**Hand-over after the visit to a builder of motor control cabinets**

They stand three motor protection breakers side by side and feed them with loose wire links. That is slow, and phases get crossed. They want one insulated three-phase fork busbar that a fitter pushes into all nine line terminals at once, then clamps with the terminal screws. Volume: 50,000 a year.

**The breakers are given**
- Device pitch 45 mm, pole pitch 14 mm, total width 135 mm. The bar may not stick out past the ends.
- M4 screws, centres 9 mm below the terminal face. Mouths are 9.5 mm wide and 15 mm deep, reach 2.2 mm behind the middle of the fork, and take forks up to 2 mm thick.
- Walls 2 mm high stand on the face: 2 mm wide at 7.25 mm either side of each middle pole, 4 mm wide where devices meet.
- Room for the bar, from the middle of the fork: 3 mm behind, 12 mm in front. Height above the terminal face: 22 mm.

**Electrical**
- 63 A continuous, 690 V AC, 50 Hz, 6 kV impulse, to IEC 60947-1, pollution degree 3: at least 5.5 mm clearance and 10 mm creepage between phases.
- 10 kA conditional fault current. The upstream device lets through 5 kA peak at most.
- At most 5 W of heat, warm, at full current. Cabinet air reaches 40 °C.
- IP20 once fitted.

**Handling**
- 200 N push on the top, 200 N pull on the body with the screws still tight, 100 N lean against a long side.
- Inspectors must be able to open it, but only with a tool.
- It comes off whole when a breaker is changed, always with the supply off.

**Maker:** an electrical accessories firm with machining, laser cutting, press work, plastics and rubber moulding, printing and hand assembly, and outside suppliers for castings, extrusions, springs, plating and standard hardware.

## Design

## What the terminals already decide

The forks stand at −14, 0 and +14 mm about each device, and the devices at 45 mm. All nine lie in one plane, with only 3 mm behind it and 12 mm in front. Each phase must therefore reach a fork near the bar's rear face, wherever its conductor runs.

Each phase carries 63 A over up to 90 mm. The mechanical cases are 200 N down, 200 N up against tight screws and 100 N sideways. In a fault, 5 kA peak in two conductors 4 mm apart gives 2×10⁻⁷ × 5000² / 0.004 = 1,250 N/m, or 1.25 N/mm.

## Three phases feeding one row

| Choice | Option | Result |
|---|---|---|
| Conductors | On edge, one above another | 3 × 6.7 copper + 2 × 0.87 barrier + 2.3 floor and cover = 24.1 mm, over the 22 mm limit; upper stems also run into lower spines |
| | **On edge, one behind another** | 13 mm deep; two phases need cranked stems |
| Phase barriers | Rising from the housing floor | The joint under the cover leaves about 2.5 mm from copper to copper over the barrier; cranks would cut through it |
| | Combs moulded in | Cannot be opened for inspection |
| | **Hanging from the cover** | No joint over the spines; cranks pass underneath |
| Closure | Screws at the ends | Two 5 mm bosses make the bar 140 mm long; 135 is allowed |
| | **Two catches** | Fit within the wall; open with a blade |

I put the spines at 4 mm pitch. L3 lies in the fork plane and stays flat. L2 steps forward 4 mm and L1 8 mm, each inside its own collar of the housing.

## Copper that fits under 22 mm

The strip is 1.52 mm thick and the spine 6.7 mm high: 10.2 mm², or 6.2 A/mm². That is high for a long free bar, but these combs are short and end in terminals. The same area in 1 mm strip needs a 10.2 mm spine; with the same room below it, the bar would stand 23 mm above the terminal face. In 2 mm strip the 1.6 mm prongs would be narrower than the metal is thick, which is poor for punching.

End to end, a phase has 1.75×10⁻⁵ × (90/10.2 + 46/9.1) = 0.24 mΩ. Three phases lose 3 × 63² × 0.00024 = 2.9 W cold, about 3.7 W warm.

Each fork head is 7.8 mm wide, with a 4.6 mm slot for the M4 screw. The slot ends 6.4 mm below the collars, and the tops of the screws lie 7 mm below the terminal face. The collars therefore land on the face with 0.6 mm left above the screws, and take the push. If the screws stopped the forks instead, 200 N on the three forks of one device would put 67 N and 231 MPa on L1's crank, over the proof stress of 180.

L1's crank has two 90° bends of 1.25 mm inside radius, with 4 mm of flat between them. The same bends in L2 would use up its whole 4 mm offset, so L2 is bent 65° and keeps 1.9 mm of flat.

## Keeping 690 V apart in 13 mm

Two barriers hang 12.7 mm from the cover, 6 mm past the spines' lower edges. The shortest air path inside the bar runs from L2's spine round a barrier tip to a neighbour's stem: √(1.68² + 6²) + 0.65 = 6.9 mm.

Creepage depends on a gap. At pollution degree 3, gaps under 1.5 mm count as bridged. L2 therefore gets a 4.66 mm channel, while its neighbours get 1.6 mm. L2 clears the barriers by 1.63 mm at its lower edge. If that gap were bridged, the path would be only 0.65 + 6 + 1.6, about 8 mm. The barrier faces toward L2 therefore carry a ±0.07 mm tolerance and are inspected.

Partitions on the housing floor lengthen the path between stems.

## Forks that pass the floor, and a pull that must not undo them

The heads are wider than the 6 mm necks, so each floor slot is 8.4 mm long and cannot stop a comb sliding lengthwise. A key in the cover does this, in a notch at the middle of each spine. The notch lies over the middle stem, where there is copper to spare. Across the thickness, the 1.62 mm slots hold the forks in plane.

The slots cannot carry the pull either. Six posts in the housing stand 0.05 mm under the spines and lift them, so the catches stay unloaded.

Six pairs of crush ribs grip each spine with 0.1 mm of interference.

## Closing and opening

Each catch stands 0.7 mm proud of the skirt and bows the 0.8 mm housing wall outward by about 0.65 mm before it drops into its window. The catches sit diagonally opposite, with their windows 15 mm from the nearest stem of the channel behind them. A 4 × 0.6 mm slot above each takes a blade.

## Pieces and processes

At 50,000 a year, moulds and dies are justified for all five pieces.

| Piece | Material | Process | What it asks |
|---|---|---|---|
| Housing | PA6 V0, unfilled, ordered to CTI 600 | Injection moulding | 0.5° draft; core forms the slots; two slides for windows |
| Cover | The same | Injection moulding | Tapered barriers, 0.65 mm at the tip; roots at 67 % of the 1.3 mm plate; two slides |
| Comb L3 | Copper ETP, half hard R240 | Progressive die, tumbled | Rounded corners; prongs wider than the strip is thick |
| Combs L1, L2 | The same | The same, plus two bends | Inside radius at least 0.8 thickness; a flat between bends |

Nothing is bought in. Each comb's blank covers only about a third of the rectangle round it; the clean scrap is sold back.

## Order of assembly

1. Lay the cover on its top, channels open.
2. Press in L3, then L2, then L1. Any other order puts a crank across an empty channel.
3. Push the cover with its nine forks into the housing until both catches click.
4. Gauge the forks, then test continuity and dielectric strength.

## Check against the brief

| Target | Verdict |
|---|---|
| Terminals | Met: pitches 14 and 45; forks 7.8 wide, 1.52 thick, reaching 13.7 mm into the mouths; notches 3 and 5 mm wide and 2.4 mm high clear the walls |
| Room | Met: 130 mm long; 2.5 mm behind and 10.5 mm in front of the fork middle; 19.5 mm above the terminal face |
| Phases not crossed | Met: turned round, the bar would need 10.5 mm behind the forks, where 3 is free |
| 5 W at 63 A | Met by calculation: 3.7 W |
| 40 °C air | To be tested: 3.7 W through the 73 cm² of top and sides at about 9.3 W/m²K gives 55 K, so 95 °C; PA6 lasts at about 100 °C |
| Clearance 5.5 mm | Met: 6.2 mm between fork heads, 6.9 mm inside |
| Creepage 10 mm | To be tested: estimated 10.3 mm at the shortest |
| 6 kV, IP20 | To be tested |
| 10 kA conditional | To be tested: 1.25 × 41² / 8 = 263 N·mm bends a spine to about 102 MPa; proof stress is 180 |
| Push 200 N | Met by calculation: the collars take it; if only those of one device do, about 24 mm² beside its mouths bears 200 N at 8 MPa, and moist PA6 yields at about 40 |
| Pull 200 N | Not met if uneven: 33 N and 8 MPa on each of six posts if shared evenly; L1's middle crank then carries about 33 N, so 33 × 8 / 2.31 = 114 MPa. If L1 took it all, 24 MPa on its two posts and about 346 MPa in that crank, over the proof stress |
| Lean 100 N | Not shown: 11.1 N × 25.1 mm per neck gives 121 MPa if all nine share evenly; on one device's three necks alone it would be 362 MPa, over the proof stress. How the load spreads, and how far the collars brace the bar, must be worked out before release |
| Opens only with a tool | To be tested |
| Comes off whole | Met when pulled by the housing: its posts lift the combs and its rim lifts the cover |
| 50,000 a year | Not shown in full: the processes suit it, but the time per bar for hand assembly and testing is still to be worked out |

The weak spots come from my own choices and stay open:
- Creepage has little margin and rests on the two inspected gaps beside L2. Their tolerance leaves 0.06 mm for L2's own thickness, straightness and place; that stack must be worked out too.
- Plain PA6 limits the bar to cabinets of about 45 °C, by estimate. If the bar heats up by more than 60 K, the resin or the copper section must change.
- A fork of L1 that carries more than about 52 N (180 × 2.31 / 8) could bring its crank to the proof stress, and no hand pulls that evenly. Lower posts under L1 and L2 would leave the pull to L3, which is flat. But L3's spine ends 31 mm short of one end of the housing: 200 N over the device there, with the far end bearing on the terminal face, would put 200 × 109 / 86.5 = 252 N on L3's nearest post. That is 60 MPa, too much for moist PA6. Before release, the number, places and sizes of the posts must be worked out for a pull at either end, and a pull test must show that the cover's ribs do not drag L1 and L2 up and bend their cranks. The model does not have this yet: it has two posts of the same height under each comb.
- The lean figure relies on the terminal clamps covering the slotted prongs, which begin 6.4 mm below the terminal face. Uncovered, they would see 11.1 × 28.2 / 1.23 = 254 MPa, so the buyer must tell us how high the clamps reach.
- The cover can lift 0.25 mm before its catches hold.

design.py (build123d, millimetres) builds the pieces and their assembly, and ends with product, the parts list, where each made piece names the folder of its shop programs. Its other words: bodies: what moves as one, the first standing still; joins: how the copies of a body hold; order: each copy with the way it comes from, and how far; stands: false if it is held, hung or bolted down; mounted: what a wall, door or bench holds; yearly: how many are made in a year; spec: the ratings, loads, sizes and flows of such a product; tools: tool points with their payload; tolerances: datums, sizes and fits that matter, by piece.

FILE: design.py
"""Three-phase fork busbar, 63 A 690 V, for three motor protection breakers."""
from math import radians, tan

from build123d import *


# Terminal row of motor starters, at their maker's pitch. Heights count from the underside of the collars.
DEVICES, DEVICE_PITCH, POLE_PITCH = 3, 45, 14
DEVICE_X = [(i - (DEVICES - 1) / 2) * DEVICE_PITCH for i in range(DEVICES)]
FORK_X = [x + pole * POLE_PITCH for x in DEVICE_X for pole in (-1, 0, 1)]
GAP_X = [x + DEVICE_PITCH / 2 for x in DEVICE_X[:-1]]

RESIN = "PA6 V0"
COPPER, TEMPER = "copper ETP", "half hard, EN 13599 R240"  # proof stress 180 MPa at least

# Housing
LENGTH, DEPTH, HEIGHT, COVER_T = 130, 13, 19.5, 1.3
RIM_Z = HEIGHT - COVER_T
WALL, SIDE_T, DRAFT = 1, 0.8, 0.5  # floor and ends; long sides, which the skirt lines
PLAY, EXIT_PLAY, COVER_PLAY = 0.3, 0.05, 0.05  # beside the fork heads, across the exits, beside the skirt
CORNER_R, EDGE_R, END_R = 0.7, 0.5, 1
INSIDE_R = 0.3
BEVEL_H, BEVEL_IN, BEVEL_R = 4.2, 0.7, 4
NOTCH_W, NOTCH_OFFSET, GAP_W, NOTCH_H, NOTCH_DRAFT = 3, 7.25, 5, 2.4, 2  # over walls 2 high
TONGUE_W, TONGUE_T, TONGUE_H, TONGUE_PITCH = 8, 1, 3.1, 14.4
WINDOW_W, WINDOW_H, WINDOW_R, WINDOW_TOP, RECESS = 6, 2.9, 0.6, 15.6, 0.1
CATCH_X = 38
SEAT_L, SEAT_T, SEAT_PLAY = 5, 1, 0.05  # posts under the spines
PARTITION_Z, EXIT_LEAD = 5.3, 0.5
PARTITION_X = GAP_X + [x + side * (NOTCH_OFFSET - NOTCH_W / 2) for x in DEVICE_X for side in (-1, 1)]

# Cover
PRY_W, PRY_H = 4, 0.6
CATCH_W, BARB, BARB_LAND, BARB_H, LATCH_PLAY = 5.2, 0.7, 0.7, 2.5, 0.25
BARB_Z = WINDOW_TOP - RIM_Z - LATCH_PLAY
SKIRT_INSET = SIDE_T + COVER_PLAY
SKIRT_T, BARRIER_T, CHANNEL_W = 0.85, 0.87, 1.6  # at their roots
SKIRT_H, LEAD_R = 12.7, 0.25  # of skirt and barriers
RIB_T, RIB_H, RIB_LEAD, RIB_PITCH, CRUSH = 0.8, 6, 2.5, 4, 0.05  # crush ribs, and what each gives
KEY_W, KEY_H = 1.3, 1.3

# Combs
COPPER_T = 1.52
FORK_L, HEAD_W, NECK_W, HEAD_L, SHOULDER_L = 13.7, 7.8, 6, 6.2, 1.9
SLOT_W, SLOT_L = 4.6, 7.3  # astride an ISO 261 M4 terminal screw, and 0.6 clear of it once the collars land
TIP_R, SHOULDER_R = 0.76, 2
TIP_LEAD_L, TIP_LEAD = 0.7, 0.2
SPINE_H, ROOT_R, BEND_R = 6.7, 3, 1.25  # 10.2 mm2 a spine
SPINE_PITCH = DEPTH / 2 - SKIRT_INSET - SKIRT_T - CHANNEL_W / 2
MIDDLE_W = 2 * (SPINE_PITCH - BARRIER_T) - CHANNEL_W  # channel of L2
FORK_Y = SPINE_PITCH
EXIT_W = COPPER_T + 2 * EXIT_PLAY
SPINE_Z = RIM_Z - SPINE_H
SPINE_END = DEVICE_X[-1] + NECK_W / 2
# Middles of L1, L2, L3. With L1 in front, the stems of each outer channel stand 15 from its snap window
SPINES = [(pole * POLE_PITCH, pole * SPINE_PITCH) for pole in (-1, 0, 1)]
CRANK_Z = 0.3  # start of the lower bend
# Offset of the spine before the forks, and angle of the crank
COMB_L1 = (2 * SPINE_PITCH, 90)
COMB_L2 = (SPINE_PITCH, 65)
COMB_L3 = (0, 0)

# Each catch's place on the outer face, with +y pointing inward
CATCHES = [Pos(-CATCH_X, -DEPTH / 2), Pos(CATCH_X, DEPTH / 2) * Rot(Z=180)]


def hanging(length, width, height, taper=DRAFT):
    """A drafted block that hangs from z = 0 and narrows downward by taper."""
    with BuildPart() as block:
        Box(length, width, height, align=(Align.CENTER, Align.CENTER, Align.MAX))
        draft(block.faces().filter_by(Axis.Z, reverse=True), Plane.XY, -taper)
    return block.part


def trough(inset, side_inset):
    """The housing's drafted, bevelled and notched form, inset from its outside."""
    with BuildPart() as form:
        add(Pos(Z=RIM_Z) * hanging(LENGTH - 2 * inset, DEPTH - 2 * side_inset, RIM_Z - inset))
        bottom = form.faces().sort_by(Axis.Z)[0]
        chamfer(bottom.edges().sort_by(Axis.Y)[0], BEVEL_IN * (1 - inset / BEVEL_H), BEVEL_H - inset, reference=bottom)
        fillet(form.edges().filter_by(Axis.X).group_by(Axis.Z)[1], BEVEL_R - inset)
        notches = [(x + side * NOTCH_OFFSET, NOTCH_W) for x in DEVICE_X for side in (-1, 1)]
        with BuildSketch(Plane.XZ):
            for x, width in notches + [(x, GAP_W) for x in GAP_X]:
                with Locations((x, inset)):
                    Trapezoid(width + 2 * inset, NOTCH_H, 90 - NOTCH_DRAFT, align=(Align.CENTER, Align.MIN))
        extrude(amount=DEPTH, both=True, mode=Mode.SUBTRACT)
        collars = form.edges().filter_by(Axis.Y).group_by(Axis.Z)[0].sort_by(Axis.X)
        fillet(collars[1:-1], INSIDE_R if inset else EDGE_R)
        ends = form.faces().sort_by(Axis.X)
        corners = [edge for end in (ends[0], ends[-1]) for edge in end.edges().sort_by(Axis.Z)[1:-1]]
        fillet(corners, INSIDE_R if inset else CORNER_R)
        with BuildSketch(Plane.XZ):  # rounds the lower edge of each end
            RectangleRounded(LENGTH, 2 * HEIGHT, END_R, align=(Align.CENTER, Align.MIN))
        extrude(amount=DEPTH, both=True, mode=Mode.INTERSECT)
    return form.part


def hollow():
    """The room inside the housing, with nine chamfered exits that pass the fork heads and hold the necks in one plane."""
    with BuildPart() as room:
        add(trough(WALL, SIDE_T))
        with BuildSketch(*[Plane.YZ.offset(x) for x in FORK_X]), Locations((FORK_Y, WALL)):
            Rectangle(EXIT_W, WALL, align=(Align.CENTER, Align.MAX))
            Trapezoid(EXIT_W + 2 * EXIT_LEAD, EXIT_LEAD, 45, rotation=180, align=(Align.CENTER, Align.MIN))
            # The mouth runs up through the floor's fillet, so the core draws freely
            Rectangle(EXIT_W + 2 * EXIT_LEAD, INSIDE_R, align=(Align.CENTER, Align.MIN))
        extrude(amount=HEAD_W / 2 + PLAY, both=True)
    return room.part


def make_housing():
    deck_z = NOTCH_H + WALL
    with BuildPart() as housing:
        add(trough(0, 0))
        add(hollow(), mode=Mode.SUBTRACT)
        # A partition over each notch lengthens the creepage from stem to stem
        with BuildSketch(Plane.XY.offset(deck_z)), Locations([(x, 0) for x in PARTITION_X]):
            Rectangle(WALL, DEPTH - WALL)
        extrude(amount=PARTITION_Z - deck_z, taper=DRAFT)
        # Two seats under each spine take the pull
        with BuildSketch(Plane.XY.offset(deck_z)), Locations([(x, y) for x in GAP_X for _, y in SPINES]):
            Rectangle(SEAT_L, SEAT_T)
        extrude(amount=SPINE_Z - SEAT_PLAY - deck_z, taper=DRAFT)
        # Tongues cover the backs of the necks
        tongue = hanging(TONGUE_W, TONGUE_T, TONGUE_H)
        with Locations([(x, FORK_Y + (EXIT_W + TONGUE_T) / 2) for x in DEVICE_X]), GridLocations(TONGUE_PITCH, 0, 3, 1):
            add(tongue)
        # Snap windows, each under a shallow recess
        for place in CATCHES:
            face = Plane(place * Pos(Z=WINDOW_TOP - WINDOW_H) * Rot(X=90))
            with BuildSketch(face) as window:
                Rectangle(WINDOW_W, WINDOW_H, align=(Align.CENTER, Align.MIN))
                fillet(window.vertices().group_by(Axis.Y)[-1], WINDOW_R)
            extrude(amount=-WALL - RECESS, mode=Mode.SUBTRACT)
            with BuildSketch(face):
                Rectangle(WINDOW_W, RIM_Z, align=(Align.CENTER, Align.MIN))
            extrude(amount=-RECESS, mode=Mode.SUBTRACT)
    return housing.part


def crush_ribs(width):
    """Two facing ribs for a channel of that width; their ramps lead the spine in."""
    grip, root = COPPER_T / 2 - CRUSH, (width + SKIRT_T) / 2
    with BuildPart() as ribs:
        add(hanging(RIB_T, 2 * root, RIB_H + RIB_LEAD))
        with BuildSketch(Plane.YZ):
            Polygon((0, 0), (0, -RIB_H - RIB_LEAD), (root, -RIB_H - RIB_LEAD), (grip, -RIB_H), (grip, 0), align=None)
            mirror(about=Plane.YZ)
        extrude(amount=RIB_T, both=True, mode=Mode.SUBTRACT)
    return ribs.part


def make_cover():
    """The origin lies on the face that rests on the rim."""
    skirt_l, skirt_w = LENGTH - 2 * WALL - PLAY, DEPTH - 2 * SKIRT_INSET
    channel_l = skirt_l - 2 * WALL
    with BuildPart() as cover:
        # The skirt locates the cover and keeps the copper over 12 of creepage from seam and windows
        add(hanging(skirt_l, skirt_w, SKIRT_H))
        fillet(cover.edges().group_by(Axis.Z)[1], EDGE_R)
        # Three channels leave two phase barriers. L2 and the cranks clear these by more than the 1.5 that
        # creepage bridges (IEC 60664-1, pollution degree 3), so it is over 10 between phases
        for (x, y), width in zip(SPINES, (CHANNEL_W, MIDDLE_W, CHANNEL_W)):
            add(Pos(Y=y) * hanging(channel_l, width, SKIRT_H, -DRAFT), mode=Mode.SUBTRACT)
            # Two pairs of ramped crush ribs grip the spine over each of its stems
            ribs = crush_ribs(width)
            with Locations((x, y)), GridLocations(DEVICE_PITCH, 0, DEVICES, 1), GridLocations(RIB_PITCH, 0, 2, 1):
                add(ribs)
        fillet(cover.edges().group_by(Axis.Z)[0], LEAD_R)  # leads the spines in, and the skirt past the rim
        # A key in the notch of each spine sets the pole pitch
        with Locations(SPINES):
            Box(KEY_W, CHANNEL_W + PLAY, KEY_H, align=(Align.CENTER, Align.CENTER, Align.MAX))
        with BuildSketch():
            RectangleRounded(LENGTH, DEPTH, CORNER_R)
        extrude(amount=COVER_T, taper=DRAFT)
        fillet(cover.edges().group_by(Axis.Z)[-1], EDGE_R)
        # Catches: the ramp bows the housing's wall out, and the square shoulder locks in its window
        with BuildSketch(*[Plane(place * Pos(Y=SKIRT_INSET) * Plane.YZ.location) for place in CATCHES]):
            Polygon((2 * COVER_PLAY, BARB_Z), (-BARB, BARB_Z), (-BARB, BARB_Z - BARB_LAND),
                    (2 * COVER_PLAY, BARB_Z - BARB_H), align=None)
        extrude(amount=CATCH_W / 2, both=True)
        with Locations(CATCHES):  # pry slots
            Box(PRY_W, 2 * SIDE_T, PRY_H, align=(Align.CENTER, Align.CENTER, Align.MIN), mode=Mode.SUBTRACT)
    return cover.part


def comb(crank, angle):
    """One phase. The origin lies in the middle fork, where it leaves the housing."""
    head_z = HEAD_L - FORK_L
    neck_z = head_z + SHOULDER_L
    with BuildSketch() as fork:
        Polygon((0, -FORK_L), (HEAD_W / 2, -FORK_L), (HEAD_W / 2, head_z), (NECK_W / 2, neck_z),
                (NECK_W / 2, SPINE_Z), (0, SPINE_Z), align=None)
        mirror(about=Plane.YZ)
        with Locations((0, -FORK_L)):
            SlotOverall(2 * SLOT_L, SLOT_W, rotation=90, mode=Mode.SUBTRACT)
        fillet(fork.vertices().filter_by_position(Axis.Y, head_z - PLAY, neck_z + PLAY), SHOULDER_R)
        fillet(fork.vertices().group_by(Axis.Y)[0], TIP_R)
    with BuildPart() as part:
        with BuildSketch(Plane.XZ) as outline:
            with Locations((0, SPINE_Z + SPINE_H / 2)):
                Rectangle(2 * SPINE_END, SPINE_H)
            with GridLocations(DEVICE_PITCH, 0, DEVICES, 1):
                add(fork.sketch)
            roots = outline.vertices().group_by(Axis.Y)[-2]
            fillet(roots.filter_by_position(Axis.X, DEVICE_X[0], DEVICE_X[-1]), ROOT_R)
            # Notch for the cover's key, with a rounded mouth
            with Locations((0, RIM_Z)):
                SlotCenterToCenter(2 * KEY_H, KEY_W, rotation=90, mode=Mode.SUBTRACT)
            fillet(outline.vertices().group_by(Axis.Y)[-1].sort_by(Axis.X)[1:-1], TIP_R)
        extrude(amount=DEPTH, both=True)
        with BuildSketch(Plane.YZ):
            if crank:  # two bends carry the stems from the spine's channel to the plane of the forks
                radius = BEND_R + COPPER_T / 2
                lower = CRANK_Z + radius * tan(radians(angle / 2))
                upper = lower + crank * tan(radians(90 - angle))
                with BuildLine():
                    FilletPolyline((0, -HEIGHT), (0, lower), (-crank, upper), (-crank, HEIGHT), radius=radius)
                    offset(amount=COPPER_T / 2)
                make_face()
            else:
                Rectangle(COPPER_T, 2 * HEIGHT)
            # The punch rolls the front of each tip over into a lead-in
            with Locations((-COPPER_T / 2, -FORK_L)):
                Polygon((0, 0), (TIP_LEAD, 0), (0, TIP_LEAD_L), align=None, mode=Mode.SUBTRACT)
        extrude(amount=LENGTH / 2, both=True, mode=Mode.INTERSECT)
    return part.part


def make_comb_l1():
    return comb(*COMB_L1)


def make_comb_l2():
    return comb(*COMB_L2)


def make_comb_l3():
    return comb(*COMB_L3)


if __name__ == "__main__":
    assembly = Compound(children=[
        Location((0, 0, FORK_L)) * make_housing(),  # Housing-1
        Location((-POLE_PITCH, FORK_Y, FORK_L)) * make_comb_l1(),  # Comb L1-1
        Location((0, FORK_Y, FORK_L)) * make_comb_l2(),  # Comb L2-1
        Location((POLE_PITCH, FORK_Y, FORK_L)) * make_comb_l3(),  # Comb L3-1
        Location((0, 0, FORK_L + RIM_Z)) * make_cover(),  # Cover-1
    ])

COMBS = ["Comb L1-1", "Comb L2-1", "Comb L3-1"]
product = {
    "name": "Three-phase fork busbar for three devices",
    "yearly": 50000,
    "pieces": {
        "Housing": {"folder": "housing", "material": RESIN, "finish": "#62686e plastic"},
        "Cover": {"folder": "cover", "material": RESIN, "finish": "#62686e plastic"},
        "Comb L1": {"folder": "comb_l1", "material": COPPER, "temper": TEMPER, "finish": "copper"},
        "Comb L2": {"folder": "comb_l2", "material": COPPER, "temper": TEMPER, "finish": "copper"},
        "Comb L3": {"folder": "comb_l3", "material": COPPER, "temper": TEMPER, "finish": "copper"},
    },
    "bodies": {"busbar": ["Housing-1", "Cover-1", *COMBS]},
    "joins": [["Cover-1", "Housing-1", "snap"], *[[name, "Cover-1", "press"] for name in COMBS]],
    "order": [  # the combs are pressed into the cover one by one, which then carries all nine forks into the exits
        {"put": ["Housing-1"]},
        {"group": "combs in cover", "steps": [
            {"put": ["Cover-1"]},
            *[{"put": [name], "from": [0, 0, -1], "travel": HEIGHT} for name in reversed(COMBS)]]},
        {"put": ["@combs in cover"], "from": [0, 0, 1], "travel": FORK_L + HEIGHT},
    ],
    "tolerances": {"Cover": {"features": [  # the barriers' faces toward L2 set the creepage between phases
        {"at": [pole * POLE_PITCH, pole * MIDDLE_W / 2, -KEY_H], "place": 0.07} for pole in (-1, 1)]}},
    "stands": False,
    "mounted": COMBS,  # the breakers' terminal screws clamp the forks
    "spec": {
        "size": [LENGTH, DEPTH, FORK_L + HEIGHT], "grams": 60,
        "volts": 690, "amps": 63, "hz": 50, "bil_kv": 6,
        "ka": 10,  # conditional, behind a current-limiting 63 A fuse upstream
        "watts_lost": 3.7,  # warm, with 63 A through the whole length of all three combs
        "ip": 20,  # only with all nine forks in their terminals
        # Motor starter forks at 14 and 45, not the modular ones at 17.8
        "mates": [[name, "comb fork", [x, FORK_Y, FORK_L], [0, 0, -1]] for name, (x, _) in zip(COMBS, SPINES)],
        "swap": {"pull": [0, 0, 1], "grip": "Housing-1", "release": "terminal screws", "live": False, "tools": True},
        "loads": [{"on": "Cover-1", "newtons": 200, "way": [0, 0, -1]},  # pushed home
                  {"on": "Housing-1", "newtons": 200, "way": [0, 0, 1]},  # pulled with the screws still tight
                  {"on": "Housing-1", "newtons": 100, "way": [0, -1, 0]}],  # leant on
    },
}
